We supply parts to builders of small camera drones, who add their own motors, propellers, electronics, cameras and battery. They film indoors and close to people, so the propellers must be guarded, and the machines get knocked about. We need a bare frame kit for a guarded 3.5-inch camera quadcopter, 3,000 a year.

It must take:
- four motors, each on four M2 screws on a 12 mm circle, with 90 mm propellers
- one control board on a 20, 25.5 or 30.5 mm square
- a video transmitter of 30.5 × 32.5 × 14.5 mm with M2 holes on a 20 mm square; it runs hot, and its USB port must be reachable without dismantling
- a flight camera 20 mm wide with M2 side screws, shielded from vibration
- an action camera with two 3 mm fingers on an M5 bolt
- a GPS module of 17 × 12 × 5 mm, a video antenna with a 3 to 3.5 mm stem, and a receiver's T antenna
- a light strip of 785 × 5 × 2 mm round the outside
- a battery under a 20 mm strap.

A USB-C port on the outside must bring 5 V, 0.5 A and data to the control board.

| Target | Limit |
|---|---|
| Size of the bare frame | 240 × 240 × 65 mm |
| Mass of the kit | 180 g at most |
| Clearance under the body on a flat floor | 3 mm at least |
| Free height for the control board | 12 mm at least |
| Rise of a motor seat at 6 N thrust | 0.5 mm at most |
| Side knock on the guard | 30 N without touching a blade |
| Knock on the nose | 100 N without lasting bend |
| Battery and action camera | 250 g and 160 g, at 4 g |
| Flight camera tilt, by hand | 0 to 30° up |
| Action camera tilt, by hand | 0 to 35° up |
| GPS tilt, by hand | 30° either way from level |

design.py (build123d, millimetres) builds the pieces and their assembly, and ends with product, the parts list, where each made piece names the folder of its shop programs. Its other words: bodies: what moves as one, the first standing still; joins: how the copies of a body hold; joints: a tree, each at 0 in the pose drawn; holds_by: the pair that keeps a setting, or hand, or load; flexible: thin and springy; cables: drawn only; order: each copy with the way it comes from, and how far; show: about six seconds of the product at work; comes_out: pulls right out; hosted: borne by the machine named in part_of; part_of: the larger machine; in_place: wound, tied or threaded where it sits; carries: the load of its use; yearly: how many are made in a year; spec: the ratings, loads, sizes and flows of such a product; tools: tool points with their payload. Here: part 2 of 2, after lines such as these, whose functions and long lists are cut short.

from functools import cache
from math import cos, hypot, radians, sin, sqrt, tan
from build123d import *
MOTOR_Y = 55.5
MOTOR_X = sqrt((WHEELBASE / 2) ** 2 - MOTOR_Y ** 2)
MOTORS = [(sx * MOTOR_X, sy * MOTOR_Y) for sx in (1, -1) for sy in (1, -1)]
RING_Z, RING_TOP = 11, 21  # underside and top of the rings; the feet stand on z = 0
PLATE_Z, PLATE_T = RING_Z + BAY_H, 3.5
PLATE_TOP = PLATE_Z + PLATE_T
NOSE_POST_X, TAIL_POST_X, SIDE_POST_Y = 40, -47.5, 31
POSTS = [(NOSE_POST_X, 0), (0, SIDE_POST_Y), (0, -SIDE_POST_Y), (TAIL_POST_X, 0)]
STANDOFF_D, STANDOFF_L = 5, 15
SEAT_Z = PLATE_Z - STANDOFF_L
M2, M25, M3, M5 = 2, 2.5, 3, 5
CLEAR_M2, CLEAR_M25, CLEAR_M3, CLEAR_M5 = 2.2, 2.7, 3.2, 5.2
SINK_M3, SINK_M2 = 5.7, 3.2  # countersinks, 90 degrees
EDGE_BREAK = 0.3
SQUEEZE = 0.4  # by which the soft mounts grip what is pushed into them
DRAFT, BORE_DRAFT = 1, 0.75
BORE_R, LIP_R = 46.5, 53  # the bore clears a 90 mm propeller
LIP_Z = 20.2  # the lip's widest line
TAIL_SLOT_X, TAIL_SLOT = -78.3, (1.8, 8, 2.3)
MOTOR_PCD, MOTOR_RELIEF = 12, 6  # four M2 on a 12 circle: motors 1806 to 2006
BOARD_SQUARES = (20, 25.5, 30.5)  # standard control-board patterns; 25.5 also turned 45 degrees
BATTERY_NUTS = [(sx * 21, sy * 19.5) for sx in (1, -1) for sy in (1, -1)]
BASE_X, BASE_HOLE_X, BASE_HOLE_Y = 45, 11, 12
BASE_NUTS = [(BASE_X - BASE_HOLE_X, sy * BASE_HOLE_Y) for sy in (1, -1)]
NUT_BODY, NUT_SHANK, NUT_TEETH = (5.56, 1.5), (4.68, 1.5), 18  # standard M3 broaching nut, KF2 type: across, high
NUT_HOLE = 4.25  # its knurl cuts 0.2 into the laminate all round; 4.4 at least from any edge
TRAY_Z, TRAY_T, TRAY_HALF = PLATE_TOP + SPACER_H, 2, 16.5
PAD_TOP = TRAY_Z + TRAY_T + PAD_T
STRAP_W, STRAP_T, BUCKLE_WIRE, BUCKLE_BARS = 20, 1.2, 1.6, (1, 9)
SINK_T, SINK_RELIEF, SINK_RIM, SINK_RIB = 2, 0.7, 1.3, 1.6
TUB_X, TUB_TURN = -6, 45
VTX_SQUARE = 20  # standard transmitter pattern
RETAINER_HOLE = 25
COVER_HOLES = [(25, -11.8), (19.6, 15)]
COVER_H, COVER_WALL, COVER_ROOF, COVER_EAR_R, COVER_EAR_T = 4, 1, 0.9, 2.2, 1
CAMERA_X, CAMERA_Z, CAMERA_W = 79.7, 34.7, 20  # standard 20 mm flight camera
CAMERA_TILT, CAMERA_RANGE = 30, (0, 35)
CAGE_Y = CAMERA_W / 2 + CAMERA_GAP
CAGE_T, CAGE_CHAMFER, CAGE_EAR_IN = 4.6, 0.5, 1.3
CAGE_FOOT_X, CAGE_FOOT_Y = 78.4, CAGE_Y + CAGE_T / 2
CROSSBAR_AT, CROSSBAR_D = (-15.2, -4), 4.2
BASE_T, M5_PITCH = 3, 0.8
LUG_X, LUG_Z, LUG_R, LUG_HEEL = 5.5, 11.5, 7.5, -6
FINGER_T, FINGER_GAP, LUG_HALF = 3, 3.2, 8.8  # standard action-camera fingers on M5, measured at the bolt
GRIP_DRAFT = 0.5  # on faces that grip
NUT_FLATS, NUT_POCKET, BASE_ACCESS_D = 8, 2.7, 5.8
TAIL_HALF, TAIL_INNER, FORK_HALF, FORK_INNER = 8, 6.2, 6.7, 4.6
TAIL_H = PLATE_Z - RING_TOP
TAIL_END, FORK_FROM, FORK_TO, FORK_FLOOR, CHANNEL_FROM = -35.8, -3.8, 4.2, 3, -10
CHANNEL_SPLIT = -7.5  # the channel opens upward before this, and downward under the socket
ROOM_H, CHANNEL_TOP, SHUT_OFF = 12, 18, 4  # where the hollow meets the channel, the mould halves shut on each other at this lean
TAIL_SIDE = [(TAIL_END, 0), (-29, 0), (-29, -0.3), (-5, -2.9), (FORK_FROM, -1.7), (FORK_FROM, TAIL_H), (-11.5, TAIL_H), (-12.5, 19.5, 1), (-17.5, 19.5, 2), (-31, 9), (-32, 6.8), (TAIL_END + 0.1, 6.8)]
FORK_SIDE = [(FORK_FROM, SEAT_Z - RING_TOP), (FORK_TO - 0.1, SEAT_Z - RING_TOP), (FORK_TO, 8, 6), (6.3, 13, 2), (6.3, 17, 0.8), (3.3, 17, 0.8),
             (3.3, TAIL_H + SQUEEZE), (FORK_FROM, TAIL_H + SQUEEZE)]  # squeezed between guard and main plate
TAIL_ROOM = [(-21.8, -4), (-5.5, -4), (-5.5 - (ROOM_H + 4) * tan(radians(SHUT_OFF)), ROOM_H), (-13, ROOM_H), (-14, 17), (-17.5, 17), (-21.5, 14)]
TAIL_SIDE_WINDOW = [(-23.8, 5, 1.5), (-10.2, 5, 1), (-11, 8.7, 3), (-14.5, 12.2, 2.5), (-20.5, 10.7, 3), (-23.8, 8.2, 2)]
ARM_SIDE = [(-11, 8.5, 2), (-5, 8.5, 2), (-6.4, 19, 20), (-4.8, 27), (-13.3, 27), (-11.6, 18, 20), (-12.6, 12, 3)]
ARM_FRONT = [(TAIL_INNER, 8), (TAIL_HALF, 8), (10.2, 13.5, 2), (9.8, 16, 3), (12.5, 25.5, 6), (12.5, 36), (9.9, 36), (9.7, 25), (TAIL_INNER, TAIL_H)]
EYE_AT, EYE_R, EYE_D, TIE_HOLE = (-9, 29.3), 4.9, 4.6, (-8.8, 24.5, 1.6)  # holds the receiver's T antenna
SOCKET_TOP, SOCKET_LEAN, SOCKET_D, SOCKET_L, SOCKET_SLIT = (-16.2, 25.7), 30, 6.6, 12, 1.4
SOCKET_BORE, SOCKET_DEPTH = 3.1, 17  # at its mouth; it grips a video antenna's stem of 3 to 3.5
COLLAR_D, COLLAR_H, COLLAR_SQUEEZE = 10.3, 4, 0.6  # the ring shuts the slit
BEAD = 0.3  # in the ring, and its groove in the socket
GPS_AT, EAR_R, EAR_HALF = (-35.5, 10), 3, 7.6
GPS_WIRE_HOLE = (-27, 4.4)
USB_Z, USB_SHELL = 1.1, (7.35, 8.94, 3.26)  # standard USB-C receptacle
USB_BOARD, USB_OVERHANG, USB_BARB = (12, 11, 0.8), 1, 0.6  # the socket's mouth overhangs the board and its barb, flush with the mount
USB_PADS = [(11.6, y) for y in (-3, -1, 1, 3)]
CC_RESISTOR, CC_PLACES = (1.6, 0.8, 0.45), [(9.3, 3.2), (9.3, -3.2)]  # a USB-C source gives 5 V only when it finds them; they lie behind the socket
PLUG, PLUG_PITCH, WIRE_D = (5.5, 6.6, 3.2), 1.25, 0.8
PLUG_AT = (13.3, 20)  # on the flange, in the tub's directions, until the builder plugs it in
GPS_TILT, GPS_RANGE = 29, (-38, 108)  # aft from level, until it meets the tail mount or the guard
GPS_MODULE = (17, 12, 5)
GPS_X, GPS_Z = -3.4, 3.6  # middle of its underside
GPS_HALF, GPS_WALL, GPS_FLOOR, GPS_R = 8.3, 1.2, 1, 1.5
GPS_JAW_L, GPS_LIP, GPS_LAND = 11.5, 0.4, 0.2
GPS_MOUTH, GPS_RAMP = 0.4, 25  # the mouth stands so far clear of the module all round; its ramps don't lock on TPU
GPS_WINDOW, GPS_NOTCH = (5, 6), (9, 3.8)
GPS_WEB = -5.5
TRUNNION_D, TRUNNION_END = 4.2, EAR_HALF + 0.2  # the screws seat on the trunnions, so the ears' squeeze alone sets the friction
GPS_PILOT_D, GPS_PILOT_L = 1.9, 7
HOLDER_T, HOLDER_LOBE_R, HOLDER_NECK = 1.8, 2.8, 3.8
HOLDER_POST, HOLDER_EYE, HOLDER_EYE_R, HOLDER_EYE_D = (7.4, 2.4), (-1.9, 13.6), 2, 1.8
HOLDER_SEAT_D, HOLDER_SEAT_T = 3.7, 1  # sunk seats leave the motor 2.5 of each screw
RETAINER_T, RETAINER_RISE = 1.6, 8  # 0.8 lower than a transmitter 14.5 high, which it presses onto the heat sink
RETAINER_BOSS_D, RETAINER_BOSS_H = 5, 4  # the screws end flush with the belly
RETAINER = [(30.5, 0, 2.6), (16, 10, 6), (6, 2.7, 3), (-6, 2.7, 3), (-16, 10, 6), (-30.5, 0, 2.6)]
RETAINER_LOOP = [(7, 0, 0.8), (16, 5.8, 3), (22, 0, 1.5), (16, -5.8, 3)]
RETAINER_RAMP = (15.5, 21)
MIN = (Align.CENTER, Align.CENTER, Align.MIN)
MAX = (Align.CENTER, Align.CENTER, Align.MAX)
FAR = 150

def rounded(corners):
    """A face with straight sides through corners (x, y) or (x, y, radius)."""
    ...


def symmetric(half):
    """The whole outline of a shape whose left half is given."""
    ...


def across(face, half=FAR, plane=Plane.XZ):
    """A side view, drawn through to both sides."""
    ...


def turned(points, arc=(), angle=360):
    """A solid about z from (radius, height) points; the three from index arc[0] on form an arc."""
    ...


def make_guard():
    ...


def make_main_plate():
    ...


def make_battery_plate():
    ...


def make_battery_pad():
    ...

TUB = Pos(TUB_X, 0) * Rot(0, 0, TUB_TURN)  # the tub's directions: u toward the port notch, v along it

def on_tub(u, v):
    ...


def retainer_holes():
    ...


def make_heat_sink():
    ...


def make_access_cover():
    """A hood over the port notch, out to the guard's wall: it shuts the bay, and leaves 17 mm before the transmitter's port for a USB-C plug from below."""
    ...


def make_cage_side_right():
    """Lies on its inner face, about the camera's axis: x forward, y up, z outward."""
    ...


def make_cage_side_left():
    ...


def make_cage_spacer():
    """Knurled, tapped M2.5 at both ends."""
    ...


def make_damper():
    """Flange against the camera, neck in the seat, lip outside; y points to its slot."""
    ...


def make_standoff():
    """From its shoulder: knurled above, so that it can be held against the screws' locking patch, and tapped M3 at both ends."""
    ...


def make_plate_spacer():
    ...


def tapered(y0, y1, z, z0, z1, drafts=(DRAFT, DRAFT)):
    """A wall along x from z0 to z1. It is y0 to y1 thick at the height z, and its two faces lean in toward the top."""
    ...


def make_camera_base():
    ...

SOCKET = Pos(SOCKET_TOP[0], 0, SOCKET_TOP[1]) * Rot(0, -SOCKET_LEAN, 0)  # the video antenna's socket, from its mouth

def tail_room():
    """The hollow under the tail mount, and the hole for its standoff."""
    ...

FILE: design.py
def usb_pocket():
    """Grips the USB board's edges. The board stops against the end of its groove, and a barb in the floor rises behind it."""
    with BuildPart() as pocket:
        with Locations((TAIL_END, 0, USB_Z)):
            Box(USB_OVERHANG + USB_BOARD[0], USB_BOARD[1] - SQUEEZE, USB_BOARD[2], align=(Align.MIN, Align.CENTER, Align.MIN))
        with Locations((TAIL_END, 0, USB_Z + USB_BOARD[2])):
            Box(TAIL_ROOM[-1][0] - TAIL_END, USB_SHELL[1], USB_SHELL[2], align=(Align.MIN, Align.CENTER, Align.MIN))
        barb = [(0, 0), (USB_OVERHANG, 0), (USB_OVERHANG, USB_BARB), (USB_OVERHANG - 0.3, USB_BARB)]
        add(Pos(TAIL_END, 0, USB_Z) * across(rounded(barb)), mode=Mode.SUBTRACT)
    return pocket.part


def bead(radius):
    """A V round the middle of the antenna ring's seat, which points inward from this radius."""
    middle = -COLLAR_H / 2
    return turned([(radius - BEAD, middle), (radius + BEAD, middle + 3 * BEAD), (radius + BEAD, middle - 3 * BEAD)])


def socket_core():
    """The antenna socket's tapered bore and its slit, through which the antenna's lead is laid in."""
    with BuildPart() as core:
        Cone(SOCKET_BORE / 2 - SOCKET_DEPTH * tan(radians(GRIP_DRAFT)), SOCKET_BORE / 2, SOCKET_DEPTH, align=MAX)
        with BuildSketch():
            Rectangle(SOCKET_D / 2 + 1, SOCKET_SLIT, align=(Align.MIN, Align.CENTER))
        extrude(amount=-SOCKET_L, taper=GRIP_DRAFT)
    return SOCKET * core.part


def tail_throat():
    """The channel's rear end, under the socket; it widens downward into the hollow."""
    with BuildPart() as throat:
        with BuildSketch(Plane.XY.offset(ROOM_H)):
            with Locations((CHANNEL_FROM, 0)):
                Rectangle(CHANNEL_SPLIT - CHANNEL_FROM, 2 * FORK_INNER, align=(Align.MIN, Align.CENTER))
        extrude(amount=CHANNEL_TOP - ROOM_H, taper=SHUT_OFF)
    return throat.part


def tail_channel():
    """The channel in which the leads pass the standoff; it widens upward."""
    rear = [(CHANNEL_SPLIT - (z - ROOM_H) * tan(radians(SHUT_OFF)), z) for z in (CHANNEL_TOP + 1, 0)]
    with BuildPart() as channel:
        add(tapered(-FORK_INNER, FORK_INNER, FORK_FLOOR, FORK_FLOOR, CHANNEL_TOP, (-DRAFT, -DRAFT)))
        add(across(rounded([*rear, (10, 0), (10, CHANNEL_TOP + 1)])), mode=Mode.INTERSECT)
    return channel.part


def make_tail_mount():
    with BuildPart() as arm:
        with BuildSketch(Plane.XZ):
            add(rounded(ARM_SIDE))
            with Locations(EYE_AT):
                Circle(EYE_R)
                Circle(EYE_D / 2, mode=Mode.SUBTRACT)
            with Locations(TIE_HOLE[:2]):
                Circle(TIE_HOLE[2] / 2, mode=Mode.SUBTRACT)
        extrude(amount=-20)
        add(across(rounded(ARM_FRONT), plane=Plane.YZ), mode=Mode.INTERSECT)
        # the ear that carries the GPS holder
        with BuildSketch(Plane.XZ.offset(-TAIL_INNER)):
            with Locations(GPS_AT):
                Circle(EAR_R)
            add(rounded([(TAIL_END, 5.8), (-28, 7), (GPS_AT[0] + 2, GPS_AT[1] + 2), (GPS_AT[0] - 2.4, GPS_AT[1] - 1.4)]))
        extrude(amount=TAIL_INNER - EAR_HALF)
    with BuildPart() as mount:
        add(across(rounded(TAIL_SIDE), TAIL_HALF))
        add(across(rounded(FORK_SIDE), FORK_HALF))
        add([arm.part, mirror(arm.part, Plane.XZ, mode=Mode.PRIVATE)])
        with Locations(SOCKET):
            Cylinder(SOCKET_D / 2, SOCKET_L, align=MAX)
            add(bead(SOCKET_D / 2), mode=Mode.SUBTRACT)
        # a tongue keys its tail to the guard
        with Locations((TAIL_SLOT_X - TAIL_POST_X, 0, 0)):
            Box(TAIL_SLOT[0] - 0.2, TAIL_SLOT[1] - 0.4, 2, align=MAX)
        add([tail_room(), usb_pocket(), socket_core()], mode=Mode.SUBTRACT)
        add([tail_throat(), tail_channel()], mode=Mode.SUBTRACT)
        add(across(rounded(TAIL_SIDE_WINDOW), 12), mode=Mode.SUBTRACT)
        with Locations((GPS_WIRE_HOLE[0], 0, USB_Z + 2)):
            Cone(GPS_WIRE_HOLE[1] / 2, GPS_WIRE_HOLE[1] / 2 + TAIL_H * tan(radians(DRAFT)), TAIL_H, align=MIN, mode=Mode.SUBTRACT)
        with Locations(Plane.XZ):
            with Locations(GPS_AT):
                Cylinder((TRUNNION_D - SQUEEZE) / 2, FAR, mode=Mode.SUBTRACT)
    return mount.part


def make_antenna_ring():
    """Squeezes the slit socket round the antenna's stem."""
    with BuildPart() as ring:
        Cone(COLLAR_D / 2, COLLAR_D / 2 - COLLAR_H * tan(radians(DRAFT)), COLLAR_H, align=MAX)
        Hole((SOCKET_D - COLLAR_SQUEEZE) / 2)
        chamfer(ring.edges().filter_by(GeomType.CIRCLE), EDGE_BREAK)
        add(bead((SOCKET_D - COLLAR_SQUEEZE) / 2))
    return ring.part


def make_gps_holder():
    """The module is squeezed between the end walls and two jaws, whose lips close over it; a window in the floor pushes it out."""
    length, width, floor = GPS_MODULE[0] - SQUEEZE, GPS_MODULE[1] - SQUEEZE, GPS_Z + GPS_FLOOR
    top, rear = floor + GPS_MODULE[2], GPS_X - length / 2
    lip, side, end = width / 2 - GPS_LIP, GPS_MODULE[1] / 2 + GPS_MOUTH, GPS_MODULE[0] / 2 + GPS_MOUTH - SQUEEZE / 2
    tip, ramp = top + GPS_LAND + (side - lip) / tan(radians(GPS_RAMP)), top - (end - length / 2) / tan(radians(GPS_RAMP))
    jaw = [(GPS_HALF - 0.2, floor), (width / 2, floor), (width / 2, top), (lip, top), (lip, top + GPS_LAND), (side, tip), (GPS_HALF - 0.4, tip)]
    with BuildPart() as holder:
        with BuildSketch(Plane.XY.offset(GPS_Z)):
            with Locations((GPS_X, 0)):
                RectangleRounded(length + 2 * GPS_WALL, 2 * GPS_HALF, GPS_R)
        extrude(amount=top - GPS_Z, taper=DRAFT)
        with BuildSketch(Plane.XY.offset(floor)):
            with Locations((GPS_X, 0)):
                Rectangle(length, 2 * (GPS_HALF - GPS_WALL))
        extrude(amount=top - floor, taper=-GRIP_DRAFT, mode=Mode.SUBTRACT)
        add(Pos(GPS_X, 0) * across(rounded([(length / 2, ramp), (end, top), (-end, top), (-length / 2, ramp)]), GPS_HALF - GPS_WALL - 0.2), mode=Mode.SUBTRACT)
        with BuildSketch(Plane.YZ.offset(GPS_X)):
            add([rounded(jaw), rounded([(-y, z) for y, z in jaw])])
        extrude(amount=GPS_JAW_L / 2, both=True)
        # the notch for its lead, and the window
        with Locations((GPS_X + length / 2, 0, top)):
            Box(4, *GPS_NOTCH, align=MAX, mode=Mode.SUBTRACT)
        with Locations((rear, 0, GPS_Z)):
            Box(*GPS_WINDOW, GPS_FLOOR, align=(Align.MIN, Align.CENTER, Align.MIN), mode=Mode.SUBTRACT)
            Box(GPS_WALL + 1, GPS_WINDOW[1], GPS_FLOOR, align=(Align.MAX, Align.CENTER, Align.MIN), mode=Mode.SUBTRACT)
        # the barrel, with a trunnion and a pilot hole at each end
        with BuildSketch(Plane.XZ):
            Circle(EAR_R)
            add(rounded([(EAR_R, 0), (EAR_R, GPS_Z), (GPS_WEB, GPS_Z), (-EAR_R, 1), (-EAR_R, 0)]))
        extrude(amount=TAIL_INNER, both=True)
        with Locations(Plane.XZ):
            Cylinder(TRUNNION_D / 2, 2 * TRUNNION_END)
        with Locations(Plane.XZ.offset(TRUNNION_END), (-Plane.XZ).offset(TRUNNION_END)):
            Cylinder(GPS_PILOT_D / 2, GPS_PILOT_L, align=MAX, mode=Mode.SUBTRACT)
    return holder.part


def make_antenna_holder():
    """Stands on a rear motor pad, under two of the motor's screws, and carries an end of the T antenna."""
    (width, thickness), (x, z) = HOLDER_POST, HOLDER_EYE
    back = x - HOLDER_EYE_R - (z - HOLDER_T) * tan(radians(DRAFT))
    with BuildPart() as holder:
        with BuildSketch():
            with GridLocations(MOTOR_PCD, 0, 2, 1):
                Circle(HOLDER_LOBE_R)
            Rectangle(MOTOR_PCD, HOLDER_NECK)
            with GridLocations(MOTOR_PCD, 0, 2, 1):
                Circle(CLEAR_M2 / 2, mode=Mode.SUBTRACT)
        extrude(amount=HOLDER_T)
        with Locations((0, 0, HOLDER_SEAT_T)):
            with GridLocations(MOTOR_PCD, 0, 2, 1):
                Cylinder(HOLDER_SEAT_D / 2, HOLDER_T, align=MIN, mode=Mode.SUBTRACT)
        with BuildPart():
            with BuildSketch(Plane.XZ):
                add(rounded([(back, HOLDER_T), (back + width, HOLDER_T), (x + HOLDER_EYE_R, z), (x - HOLDER_EYE_R, z)]))
                with Locations(HOLDER_EYE):
                    Circle(HOLDER_EYE_R)
                    Circle(HOLDER_EYE_D / 2, mode=Mode.SUBTRACT)
            extrude(amount=thickness, both=True)
            add(tapered(-thickness / 2, thickness / 2, HOLDER_T, 0, 2 * z), mode=Mode.INTERSECT)
    return holder.part


def retainer_underside():
    top, foot = RETAINER_RAMP
    return [(-FAR, 0), (-foot, 0), (-top, RETAINER_RISE), (top, RETAINER_RISE), (foot, 0), (FAR, 0)]


def make_retainer():
    """A figure of eight that bridges the transmitter and hooks over two of its corners."""
    lean = RETAINER_T * tan(radians(29))
    upper = [(x + lean * (1 if x > 0 else -1), z + RETAINER_T) for x, z in retainer_underside()]
    with BuildPart() as retainer:
        with BuildSketch():
            add(rounded(symmetric(RETAINER)))
            add([rounded(RETAINER_LOOP), rounded([(-x, y, r) for x, y, r in RETAINER_LOOP])], mode=Mode.SUBTRACT)
        extrude(amount=RETAINER_RISE + RETAINER_T)
        add(across(rounded([*retainer_underside(), *upper[::-1]])), mode=Mode.INTERSECT)
        with GridLocations(2 * RETAINER_HOLE, 0, 2, 1):
            Cone(RETAINER_BOSS_D / 2, RETAINER_BOSS_D / 2 - RETAINER_BOSS_H * tan(radians(DRAFT)), RETAINER_BOSS_H, align=MIN)
            Hole(CLEAR_M2 / 2)
    return retainer.part


# ================================================================ USB extension
def make_usb_board():
    """From under the middle of the socket's mouth."""
    with BuildPart() as board:
        with Locations((USB_OVERHANG, 0)):
            Box(*USB_BOARD, align=(Align.MIN, Align.CENTER, Align.MIN))
    return board.part


def make_usb_socket():
    length, width, height = USB_SHELL
    with BuildPart() as socket:
        with BuildSketch(Plane.YZ):
            with Locations((0, height / 2)):
                RectangleRounded(width, height, 1.3)
        extrude(amount=length)
        with BuildSketch(Plane.YZ):
            with Locations((0, height / 2)):
                RectangleRounded(8.34, 2.56, 1.1)
                Rectangle(6.69, 0.7, mode=Mode.SUBTRACT)
        extrude(amount=6.2, mode=Mode.SUBTRACT)
    return socket.part


def make_cc_resistor():
    with BuildPart() as resistor:
        Box(*CC_RESISTOR, align=MIN)
    return resistor.part


def make_usb_plug():
    """Four-pin plug with two keying ribs."""
    length, width, height = PLUG
    with BuildPart() as plug:
        Box(length, width, height, align=MIN)
        with Locations((0.5, 0, height)):
            with GridLocations(0, width - 1.6, 1, 2):
                Box(length - 1, 0.6, 0.5, align=MIN)
        with Locations((length / 2, 0, height / 2)):
            with GridLocations(0, PLUG_PITCH, 1, 4):
                Box(4, 0.6, 1.2, mode=Mode.SUBTRACT)
    return plug.part


# ================================================================ bought parts
def make_strap():
    t, (a, b), eye = STRAP_T, BUCKLE_BARS, BUCKLE_WIRE / 2 + STRAP_T
    with BuildPart() as strap:
        with BuildSketch(Plane.YZ):
            add(rounded([(-TRAY_HALF - t, TRAY_Z - t, t), (TRAY_HALF + t, TRAY_Z - t, t), (TRAY_HALF + t, PAD_TOP + t, t), (b, PAD_TOP + t), (b, PAD_TOP), (TRAY_HALF, PAD_TOP),
                         (TRAY_HALF, TRAY_Z), (-TRAY_HALF, TRAY_Z), (-TRAY_HALF, PAD_TOP), (a, PAD_TOP), (a, PAD_TOP + 2 * eye), (a - 5, PAD_TOP + 2 * t, 3),
                         (1 - TRAY_HALF, PAD_TOP + 2 * t), (1 - TRAY_HALF, PAD_TOP + t), (-TRAY_HALF - t, PAD_TOP + t, t)]))
            add(rounded([(b, PAD_TOP + 2 * eye), (b, PAD_TOP + t), (TRAY_HALF, PAD_TOP + t), (TRAY_HALF, PAD_TOP + 2 * t), (b + 4, PAD_TOP + 2 * t)]))
            with Locations((a, PAD_TOP + eye), (b, PAD_TOP + eye)):
                Circle(eye)
                Circle(BUCKLE_WIRE / 2, mode=Mode.SUBTRACT)
        extrude(amount=STRAP_W / 2, both=True)
    return strap.part


def make_buckle():
    with BuildPart() as buckle:
        with BuildSketch(mode=Mode.PRIVATE) as loop:
            RectangleRounded(STRAP_W + 2 * BUCKLE_WIRE + 0.4, BUCKLE_BARS[1] - BUCKLE_BARS[0], BUCKLE_WIRE)
        path = loop.wire()
        with BuildSketch(Plane(path @ 0, z_dir=path % 0)):
            Circle(BUCKLE_WIRE / 2)
        sweep(path=path)
    return buckle.part


def screw(profile, key, arc=()):
    """A socket screw from its half section; the key's hexagon starts at the top."""
    top = max(z for _, z in profile)
    with BuildPart() as part:
        add(turned(profile, arc))
        with BuildSketch(Plane.XY.offset(top)):
            RegularPolygon(key / 2, 6, major_radius=False)
        extrude(amount=-key * 0.55, mode=Mode.SUBTRACT)
    return part.part


def shank(d, length):
    return [(d / 2, 0.12 * d - length), (0.38 * d, -length), (0, -length)]


def button_screw(d, length):
    head, height, key = {M2: (3.5, 1.3, 1.3), M25: (4.7, 1.4, 1.5), M3: (5.7, 1.65, 2), M5: (9.5, 2.75, 3)}[d]
    return screw([(0, height), (key * 0.62, height), (head * 0.39, height * 0.66), (head / 2, height * 0.15), (head / 2, 0), (d / 2, 0), *shank(d, length)], key, arc=(1,))


def countersunk_screw(length):
    return screw([(0, 0), (SINK_M3 / 2, 0), (M3 / 2, (M3 - SINK_M3) / 2), *shank(M3, length)], 2)


def make_tapping_screw():
    return screw([(0, 2.07), (1.6, 2.07), (2.2, 1.6), (2.4, 0.96), (2.4, 0), (M25 / 2, 0), (M25 / 2, -4), (0.25, -6), (0, -6)], 1.5, arc=(1,))


def make_press_nut():
    with BuildPart() as nut:
        Cylinder(NUT_BODY[0] / 2, NUT_BODY[1], align=MIN)
        with BuildSketch():
            Polygon(*[Vector(NUT_SHANK[0] / 2 if k % 2 else NUT_HOLE / 2 - 0.1, 0).rotate(Axis.Z, 180 * k / NUT_TEETH) for k in range(2 * NUT_TEETH)], align=None)
        extrude(amount=-NUT_SHANK[1])
        Hole(M3 / 2)
    return nut.part


def make_hinge_nut():
    with BuildPart() as nut:
        with BuildSketch():
            RegularPolygon(NUT_FLATS / 2, 6, major_radius=False)
        extrude(amount=4.7)
        add(turned([(M5 / 2, 0), (4, 0), (4.9, 0.5), (4.9, 4.2), (4, 4.7), (M5 / 2, 4.7)]), mode=Mode.INTERSECT)
    return nut.part


# ================================================================ assembly
CRAFT = Rot(0, 0, 90)  # the frame stands with its nose toward +y
DOWN, RIGHT, LEFT = Rot(180, 0, 0), Rot(90, 0, 0), Rot(-90, 0, 0)  # where a piece's z points
GPS_AXIS = (TAIL_POST_X + GPS_AT[0], 0, RING_TOP + GPS_AT[1])
LUG_AXIS = (BASE_X + LUG_X, 0, PLATE_TOP + LUG_Z)
USB_AT = (TAIL_POST_X + TAIL_END, 0, RING_TOP + USB_Z)
BELLY = CRAFT * Pos(0, 0, RING_Z)
DECK_TOP = CRAFT * Pos(0, 0, PLATE_TOP)
TAIL = CRAFT * Pos(TAIL_POST_X, 0, RING_TOP)
CAMERA = CRAFT * Pos(CAMERA_X, 0, CAMERA_Z)
CROSSBAR = CAMERA * Pos(CROSSBAR_AT[0], 0, CROSSBAR_AT[1])
HOLDERS = [(x, y) for x, y in MOTORS if x < 0]
MOTOR_SCREW_L, COVER_SCREW_L, RETAINER_SCREW_L, PLATE_SCREW_L, TRAY_SCREW_L, HINGE_SCREW_L = 7, 3, 6, 7, 9, 20
GUARD_SCREW_L, BASE_SCREW_L, CAGE_SCREW_L = 14, 10, 8

if __name__ == "__main__":
    standoff, spacer, damper, holder, press_nut = make_standoff(), make_plate_spacer(), make_damper(), make_antenna_holder(), make_press_nut()
    resistor = make_cc_resistor()
    guard_screw, base_screw, cage_screw = button_screw(M3, GUARD_SCREW_L), button_screw(M3, BASE_SCREW_L), button_screw(M25, CAGE_SCREW_L)
    motor_screw, cover_screw, retainer_screw = (button_screw(M2, length) for length in (MOTOR_SCREW_L, COVER_SCREW_L, RETAINER_SCREW_L))
    plate_screw, tray_screw, gps_screw = countersunk_screw(PLATE_SCREW_L), countersunk_screw(TRAY_SCREW_L), make_tapping_screw()
    assembly = Compound(children=[
        CRAFT * make_guard(),  # Guard-1
        CRAFT * Pos(0, 0, PLATE_Z) * make_main_plate(),  # Main plate-1
        *[CRAFT * Pos(x, y, PLATE_Z) * DOWN * press_nut for x, y in BATTERY_NUTS + BASE_NUTS],  # Press nut
        *[CRAFT * Pos(x, y, SEAT_Z) * standoff for x, y in POSTS],  # Standoff
        *[DECK_TOP * Pos(x, y) * plate_screw for x, y in POSTS],  # Plate screw
        BELLY * make_heat_sink(),  # Heat sink-1
        BELLY * TUB * make_access_cover(),  # Access cover-1
        *[BELLY * TUB * Pos(u, v, COVER_EAR_T) * cover_screw for u, v in COVER_HOLES],  # Cover screw
        BELLY * Pos(TUB_X, 0) * make_retainer(),  # Transmitter retainer-1
        *[BELLY * Pos(x, y, RETAINER_BOSS_H) * retainer_screw for x, y in retainer_holes()],  # Retainer screw
        *[BELLY * Pos(x, y, -SINK_T) * DOWN * guard_screw for x, y in POSTS],  # Guard screw
        *[BELLY * Pos(CAGE_FOOT_X, s * CAGE_FOOT_Y) * DOWN * guard_screw for s in (1, -1)],  # Guard screw
        CAMERA * Pos(0, CAGE_Y) * RIGHT * make_cage_side_left(),  # Cage side left-1
        CAMERA * Pos(0, -CAGE_Y) * RIGHT * make_cage_side_right(),  # Cage side right-1
        CROSSBAR * Pos(0, CAMERA_W / 2) * RIGHT * make_cage_spacer(),  # Cage spacer-1
        *[CROSSBAR * out * Pos(0, 0, CAGE_Y + CAGE_T) * cage_screw for out in (LEFT, RIGHT)],  # Cage screw
        *[CAMERA * Rot(0, -CAMERA_TILT, 0) * Rot(0, 0, turn) * RIGHT * Pos(0, 0, CAMERA_W / 2) * damper for turn in (180, 0)],  # Damper
        DECK_TOP * Pos(BASE_X, 0) * make_camera_base(),  # Camera base-1
        *[DECK_TOP * Pos(BASE_X + sx * BASE_HOLE_X, sy * BASE_HOLE_Y, BASE_T) * base_screw for sx in (1, -1) for sy in (1, -1)],  # Base screw
        CRAFT * Pos(LUG_AXIS) * LEFT * Pos(0, 0, LUG_HALF) * button_screw(M5, HINGE_SCREW_L),  # Hinge screw-1
        CRAFT * Pos(LUG_AXIS) * RIGHT * Pos(0, 0, LUG_HALF - NUT_POCKET) * make_hinge_nut(),  # Hinge nut-1
        *[DECK_TOP * Pos(x, y) * spacer for x, y in BATTERY_NUTS],  # Plate spacer
        CRAFT * Pos(0, 0, TRAY_Z) * make_battery_plate(),  # Battery plate-1
        *[CRAFT * Pos(x, y, TRAY_Z + TRAY_T) * tray_screw for x, y in BATTERY_NUTS],  # Battery plate screw
        CRAFT * Pos(0, 0, TRAY_Z + TRAY_T) * make_battery_pad(),  # Battery pad-1
        CRAFT * make_strap(),  # Battery strap-1
        CRAFT * Pos(0, sum(BUCKLE_BARS) / 2, PAD_TOP + STRAP_T + BUCKLE_WIRE / 2) * make_buckle(),  # Strap buckle-1
        TAIL * make_tail_mount(),  # Tail mount-1
        TAIL * SOCKET * make_antenna_ring(),  # Antenna ring-1
        CRAFT * Pos(GPS_AXIS) * Rot(0, -GPS_TILT, 0) * make_gps_holder(),  # GPS holder-1
        *[CRAFT * Pos(GPS_AXIS) * out * Pos(0, 0, TRUNNION_END) * gps_screw for out in (LEFT, RIGHT)],  # GPS screw
        CRAFT * Pos(USB_AT) * make_usb_board(),  # USB board-1
        CRAFT * Pos(USB_AT) * Pos(0, 0, USB_BOARD[2]) * make_usb_socket(),  # USB socket-1
        *[CRAFT * Pos(USB_AT) * Pos(x, y, USB_BOARD[2]) * resistor for x, y in CC_PLACES],  # CC resistor
        BELLY * TUB * Pos(PLUG_AT) * make_usb_plug(),  # USB plug-1
        *[DECK_TOP * Pos(x, y) * holder for x, y in HOLDERS],  # Antenna holder
        *[DECK_TOP * Pos(x + s * MOTOR_PCD / 2, y, HOLDER_SEAT_T) * motor_screw for x, y in HOLDERS for s in (1, -1)],  # Motor screw
    ])


def placed(forward, left, up):
    """A point or direction of the frame, as it stands."""
    return [-left, forward, up]


def copies(name, *numbers):
    return [f"{name}-{n}" for n in numbers]


def threaded(name, d, pitch, start, length, finish="blackened steel"):
    return {"bought": f"{name}, locking patch", "material": "bolt steel 23MnB4", "finish": finish, "threads": [{"male": True, "d": d, "pitch": pitch, "from": [0, 0, start], "to": [0, 0, -length]}]}


def usb_wire(k, finish):
    """From its pad, past the tail standoff and over the retainer, to its place in the plug."""
    pad, (u, v) = USB_PADS[k], PLUG_AT
    lane, level, fan = (STANDOFF_D + 2.2) / 2 * (1 if pad[1] > 0 else -1), RING_TOP + FORK_FLOOR + (0.7 if k in (0, 3) else 1.8), k - 1.5
    way = [(USB_AT[0] + pad[0], pad[1], USB_AT[2] + USB_BOARD[2] + WIRE_D / 2), (TAIL_POST_X - 9, lane, level), (TAIL_POST_X + 4, lane, level), (-32, 4 + fan, level), (-24, 11 + fan, 19),
           (*on_tub(u - 8, v + PLUG_PITCH * fan), RING_Z + PLUG[2] / 2 + 0.4), (*on_tub(u - PLUG[0] / 2, v + PLUG_PITCH * fan), RING_Z + PLUG[2] / 2)]
    heading = [*[(1, 0, 0)] * 3, (1, 0.7, -0.2), (1, 0.9, -0.9), (1, 1, -0.3), (1, 1, 0)]
    return {"d": WIRE_D, "finish": finish, "through": [["frame", placed(*p), placed(*h)] for p, h in zip(way, heading)]}


def camera_tilt(angle):
    return {f"flight camera tilt {side}": angle - CAMERA_TILT for side in ("left", "right")}


def put(names, way=None, travel=20):
    return {"put": names, "from": way, "travel": travel} if way else {"put": names}


YELLOW, BLACK, CARBON = "#f5bd16 plastic", "black anodised", "#202022 plastic"
LAMINATE = "phenolic laminate"
UP, DOWNWARD, AFT, TO_LEFT, TO_RIGHT = placed(0, 0, 1), placed(0, 0, -1), placed(-1, 0, 0), placed(0, 1, 0), placed(0, -1, 0)

product = {
    "name": "3.5-inch cinewhoop frame with heat-sink belly",
    "yearly": 3000,
    "pieces": {
        "Guard": {"folder": "guard", "material": "PC", "finish": "#1c1b1a plastic"},
        "Main plate": {"folder": "main_plate", "material": "FR4", "finish": CARBON},  # cut at 45 degrees to the sheet, so that the weave runs along its arms
        "Battery plate": {"folder": "battery_plate", "material": LAMINATE, "finish": CARBON},
        "Battery pad": {"folder": "battery_pad", "material": "rubber", "finish": "black rubber"},
        "Heat sink": {"folder": "heat_sink", "material": "aluminium 7075-T6", "finish": BLACK},
        "Access cover": {"folder": "access_cover", "material": "aluminium 7075-T6", "finish": BLACK},
        "Cage side left": {"folder": "cage_side_left", "material": "aluminium 7075-T6", "finish": BLACK},
        "Cage side right": {"folder": "cage_side_right", "material": "aluminium 7075-T6", "finish": BLACK},
        "Cage spacer": {"folder": "cage_spacer", "material": "aluminium 6061-T6", "finish": BLACK},
        "Standoff": {"folder": "standoff", "material": "aluminium 6061-T6", "finish": BLACK},
        "Plate spacer": {"folder": "plate_spacer", "material": "aluminium 6061-T6", "finish": BLACK},
        "Damper": {"folder": "damper", "material": "silicone", "finish": YELLOW},
        "Camera base": {"folder": "camera_base", "material": "TPU", "finish": YELLOW},
        "Tail mount": {"folder": "tail_mount", "material": "TPU", "finish": YELLOW},
        "Antenna ring": {"folder": "antenna_ring", "material": "TPU", "finish": YELLOW},
        "GPS holder": {"folder": "gps_holder", "material": "TPU", "finish": YELLOW},
        "Antenna holder": {"folder": "antenna_holder", "material": "TPU", "finish": YELLOW},
        "Transmitter retainer": {"folder": "retainer", "material": "TPU", "finish": YELLOW},
        "USB board": {"folder": "usb_board", "material": "FR4", "finish": "black plastic"},
        "USB socket": {"bought": "USB-C receptacle, 16 pins, top mount, 5 V 3 A", "material": "stainless steel 304", "finish": "blackened steel", "grams": 0.5},
        "USB plug": {"bought": "wire-to-board plug, 4 pins at 1.25 mm, keyed, 1 A", "material": "PA6", "finish": "white plastic", "grams": 0.2},
        "CC resistor": {"bought": "chip resistor 0603, 5.1 kilohm", "material": "FR4", "finish": "black plastic"},  # ceramic, reckoned as FR4

        "Battery strap": {"bought": "hook-and-loop battery strap 20 mm", "material": "webbing", "finish": "yellow webbing", "grams": 2.5, "flexible": True},
        "Strap buckle": {"bought": "wire loop buckle 20 mm", "material": "stainless steel 304", "finish": "chrome"},
        "Press nut": {"bought": "broaching nut M3 for laminates, KF2 type, knurled shank 4.68 x 1.5", "material": "free-cutting steel 11SMnPb30", "finish": "zinc steel",
                      "threads": [{"male": False, "d": M3, "pitch": 0.5, "from": [0, 0, NUT_BODY[1]], "to": [0, 0, -NUT_SHANK[1]]}]},
        # The frame shakes, and liquid threadlocker crazes the guard: the screws have a nylon locking patch.
        # Plate screws take 0.5 N m and guard screws 0.3, so that a guard screw frees before its standoff turns; the two in the cage's feet bear on the guard and take 0.12.
        # Battery plate screws take 0.3 N m. Screws through a TPU mount are turned a quarter past touching, and their patch keeps them there.
        "Guard screw": threaded("button head socket screw M3x14", M3, 0.5, 0, GUARD_SCREW_L),
        "Base screw": threaded("button head socket screw M3x10", M3, 0.5, 0, BASE_SCREW_L),
        "Cage screw": threaded("button head socket screw M2.5x8", M25, 0.45, 0, CAGE_SCREW_L),
        "Hinge screw": {"bought": "ISO7380 M5x20"},
        "Hinge nut": {"bought": "ISO4032 M5"},
        "GPS screw": {"bought": "TAPPING 2.5x6"},
        "Plate screw": threaded("countersunk socket screw M3x7, small head", M3, 0.5, (M3 - SINK_M3) / 2, PLATE_SCREW_L),
        "Battery plate screw": threaded("countersunk socket screw M3x9, small head", M3, 0.5, (M3 - SINK_M3) / 2, TRAY_SCREW_L),
        "Cover screw": threaded("button head socket screw M2x3", M2, 0.4, 0, COVER_SCREW_L),
        "Retainer screw": threaded("button head socket screw M2x6", M2, 0.4, 0, RETAINER_SCREW_L),
        "Motor screw": {**threaded("button head socket screw M2x7", M2, 0.4, 0, MOTOR_SCREW_L), "hosted": True},  # goes on into the builder's motor
    },
    "part_of": "3.5-inch camera quadcopter",
    "bodies": {
        "frame": ["Guard-1"],
        "left damper": ["Damper-1"],
        "right damper": ["Damper-2"],
        "action camera bolt": ["Hinge screw-1"],
        "GPS holder": ["GPS holder-1", *copies("GPS screw", 1, 2)],
    },
    "joins": [
        *[[nut, "Main plate-1", "press"] for nut in copies("Press nut", *range(1, 7))],
        ["Battery pad-1", "Battery plate-1", "glue"],
        ["Battery strap-1", "Battery plate-1", "tie"],  # it runs under the plate, through its buckle and back, and closes by hook and loop
        ["Strap buckle-1", "Battery strap-1", "linked"],  # the strap's end is sewn round one bar
        ["Antenna ring-1", "Tail mount-1", "press"],  # its bead drops into the groove
        ["Hinge nut-1", "Camera base-1", "press"],  # the squeeze keeps it only while its screw is out
        ["USB board-1", "Tail mount-1", "snap"],
        ["USB socket-1", "USB board-1", "solder"],
        *[[resistor, "USB board-1", "solder"] for resistor in copies("CC resistor", 1, 2)],  # one from each CC contact to ground
    ],
    "joints": [
        # empty, each damper turns all round; the builder's camera ties the two into one axis, which is set within CAMERA_RANGE
        *[{"name": f"flight camera tilt {side}", "type": "hinge", "on": "frame", "moves": f"{side} damper", "at": placed(CAMERA_X, sign * CAMERA_W / 2, CAMERA_Z), "axis": TO_RIGHT,
           "holds_by": [damper, f"Cage side {side}-1"]} for side, sign, damper in (("left", 1, "Damper-1"), ("right", -1, "Damper-2"))],
        # the builder's action camera tilts 0 to 40 degrees up about this bolt, which draws the lugs onto its fingers; only the bolt moves here
        {"name": "action camera hinge", "type": "screw", "on": "frame", "moves": "action camera bolt", "at": placed(*LUG_AXIS), "axis": TO_LEFT, "pitch": M5_PITCH,
         "range": [0, 360 * (HINGE_SCREW_L - 2 * LUG_HALF + NUT_POCKET) / M5_PITCH], "comes_out": True},
        {"name": "GPS tilt", "type": "hinge", "on": "frame", "moves": "GPS holder", "at": placed(*GPS_AXIS), "axis": TO_RIGHT, "range": [a - GPS_TILT for a in GPS_RANGE],
         "holds_by": ["GPS holder-1", "Tail mount-1"]},
    ],
    # One rail: 5 V, 0.5 A from the computer's USB-C lead, through the socket and the USB board, to the keyed plug that the builder's control board takes.
    # The wires are ground, D+, D- and 5 V. Motors, their drivers, the battery lead and the radio's disarm switch are the builder's.
    "cables": [usb_wire(k, finish) for k, finish in enumerate(("black rubber", "green plastic", "white plastic", "red plastic"))],
    "order": [
        {"group": "cage", "steps": [
            put(["Cage spacer-1"]),
            {"group": "left side", "steps": [put(["Cage side left-1"]), put(["Damper-1"], TO_RIGHT, 8)]},
            {"group": "right side", "steps": [put(["Cage side right-1"]), put(["Damper-2"], TO_LEFT, 8)]},
            put(["@left side"], TO_LEFT), put(["Cage screw-1"], TO_LEFT),
            put(["@right side"], TO_RIGHT), put(["Cage screw-2"], TO_RIGHT)]},
        {"group": "tail", "steps": [
            put(["Tail mount-1"]),
            {"group": "USB extension", "steps": [put(["USB board-1"]), put(["USB socket-1"], UP, 8), put(copies("CC resistor", 1, 2), UP, 8)]},
            put(["@USB extension"], AFT),
            put(["Antenna ring-1"], placed(-sin(radians(SOCKET_LEAN)), 0, cos(radians(SOCKET_LEAN))), 12),
            put(["GPS holder-1"], placed(-sin(radians(GPS_TILT)), 0, cos(radians(GPS_TILT)))),  # the soft ears are spread to let the trunnions in
            put(["GPS screw-1"], TO_LEFT), put(["GPS screw-2"], TO_RIGHT)]},
        {"group": "body", "steps": [
            put(["Main plate-1"]),
            put(copies("Press nut", *range(1, 7)), DOWNWARD, 8),
            put(copies("Standoff", 1, 2, 3, 4), DOWNWARD), put(copies("Plate screw", 1, 2, 3, 4), UP),
            put(["@tail"], DOWNWARD, 45), put(["@cage"], DOWNWARD, 25),
            put(["Camera base-1"], UP), put(copies("Base screw", 1, 2, 3, 4), UP, 30),
            put(["Hinge nut-1"], TO_RIGHT), put(["Hinge screw-1"], TO_LEFT, 30)]},
        {"group": "belly", "steps": [
            put(["Heat sink-1"]),
            put(["Access cover-1"], UP), put(copies("Cover screw", 1, 2), UP),
            put(["Transmitter retainer-1"], UP), put(copies("Retainer screw", 1, 2), UP)]},
        put(["Guard-1"]),
        put(["@body"], UP, 40),
        put(["USB plug-1"], DOWNWARD),  # it came in with the body, on the USB board's wires, and is only laid in place here
        put(["@belly"], DOWNWARD, 30),
        put(copies("Guard screw", *range(1, 7)), DOWNWARD, 30),
        put(copies("Plate spacer", 1, 2, 3, 4), UP),
        put(["Battery plate-1"], UP), put(copies("Battery plate screw", 1, 2, 3, 4), UP),
        put(["Battery pad-1"], UP),
        {"put": ["Battery strap-1"], "in_place": "wound"},
        {"put": ["Strap buckle-1"], "in_place": "opened"},
        put(copies("Antenna holder", 1, 2), UP), put(copies("Motor screw", 1, 2, 3, 4), UP),
    ],
    "show": [
        {"move": {"action camera hinge": 1080, "GPS tilt": -45, **camera_tilt(CAMERA_RANGE[0])}, "seconds": 2},
        {"move": {"action camera hinge": 0, "GPS tilt": 35, **camera_tilt(CAMERA_RANGE[1])}, "seconds": 2.5},
        {"move": {"GPS tilt": 0, **camera_tilt(CAMERA_TILT)}, "seconds": 1.5},
    ],
    "carries": [{"on": ["Battery pad-1"], "newtons": 10}, {"on": ["Camera base-1"], "newtons": 6.4}],  # a 250 g battery and a 160 g action camera, at 4 g
    "tools": [{"on": "Camera base-1", "at": placed(*LUG_AXIS), "payload_kg": 0.16}],
    "spec": {
        "grams": 167,
        "size": [217, 211, 57.5],
        "mates": [["Main plate-1", f"PCD {MOTOR_PCD}"], *[["Main plate-1", f"holes {side}"] for side in BOARD_SQUARES], ["Heat sink-1", f"holes {VTX_SQUARE}"]],
        "volts": 5,
        "loads": [
            *[{"on": "Main plate-1", "newtons": 6, "way": UP, "at": placed(x, y, PLATE_Z)} for x, y in MOTORS],  # each motor's full thrust
            {"on": "Guard-1", "newtons": 30, "way": TO_RIGHT, "at": placed(MOTOR_X, MOTOR_Y + LIP_R, LIP_Z)},  # a knock on a ring
            {"on": "Cage side left-1", "newtons": 100, "way": AFT, "at": placed(CAMERA_X + 13, CAGE_FOOT_Y, CAMERA_Z - 2)},  # and one on the nose
        ],
    },
}
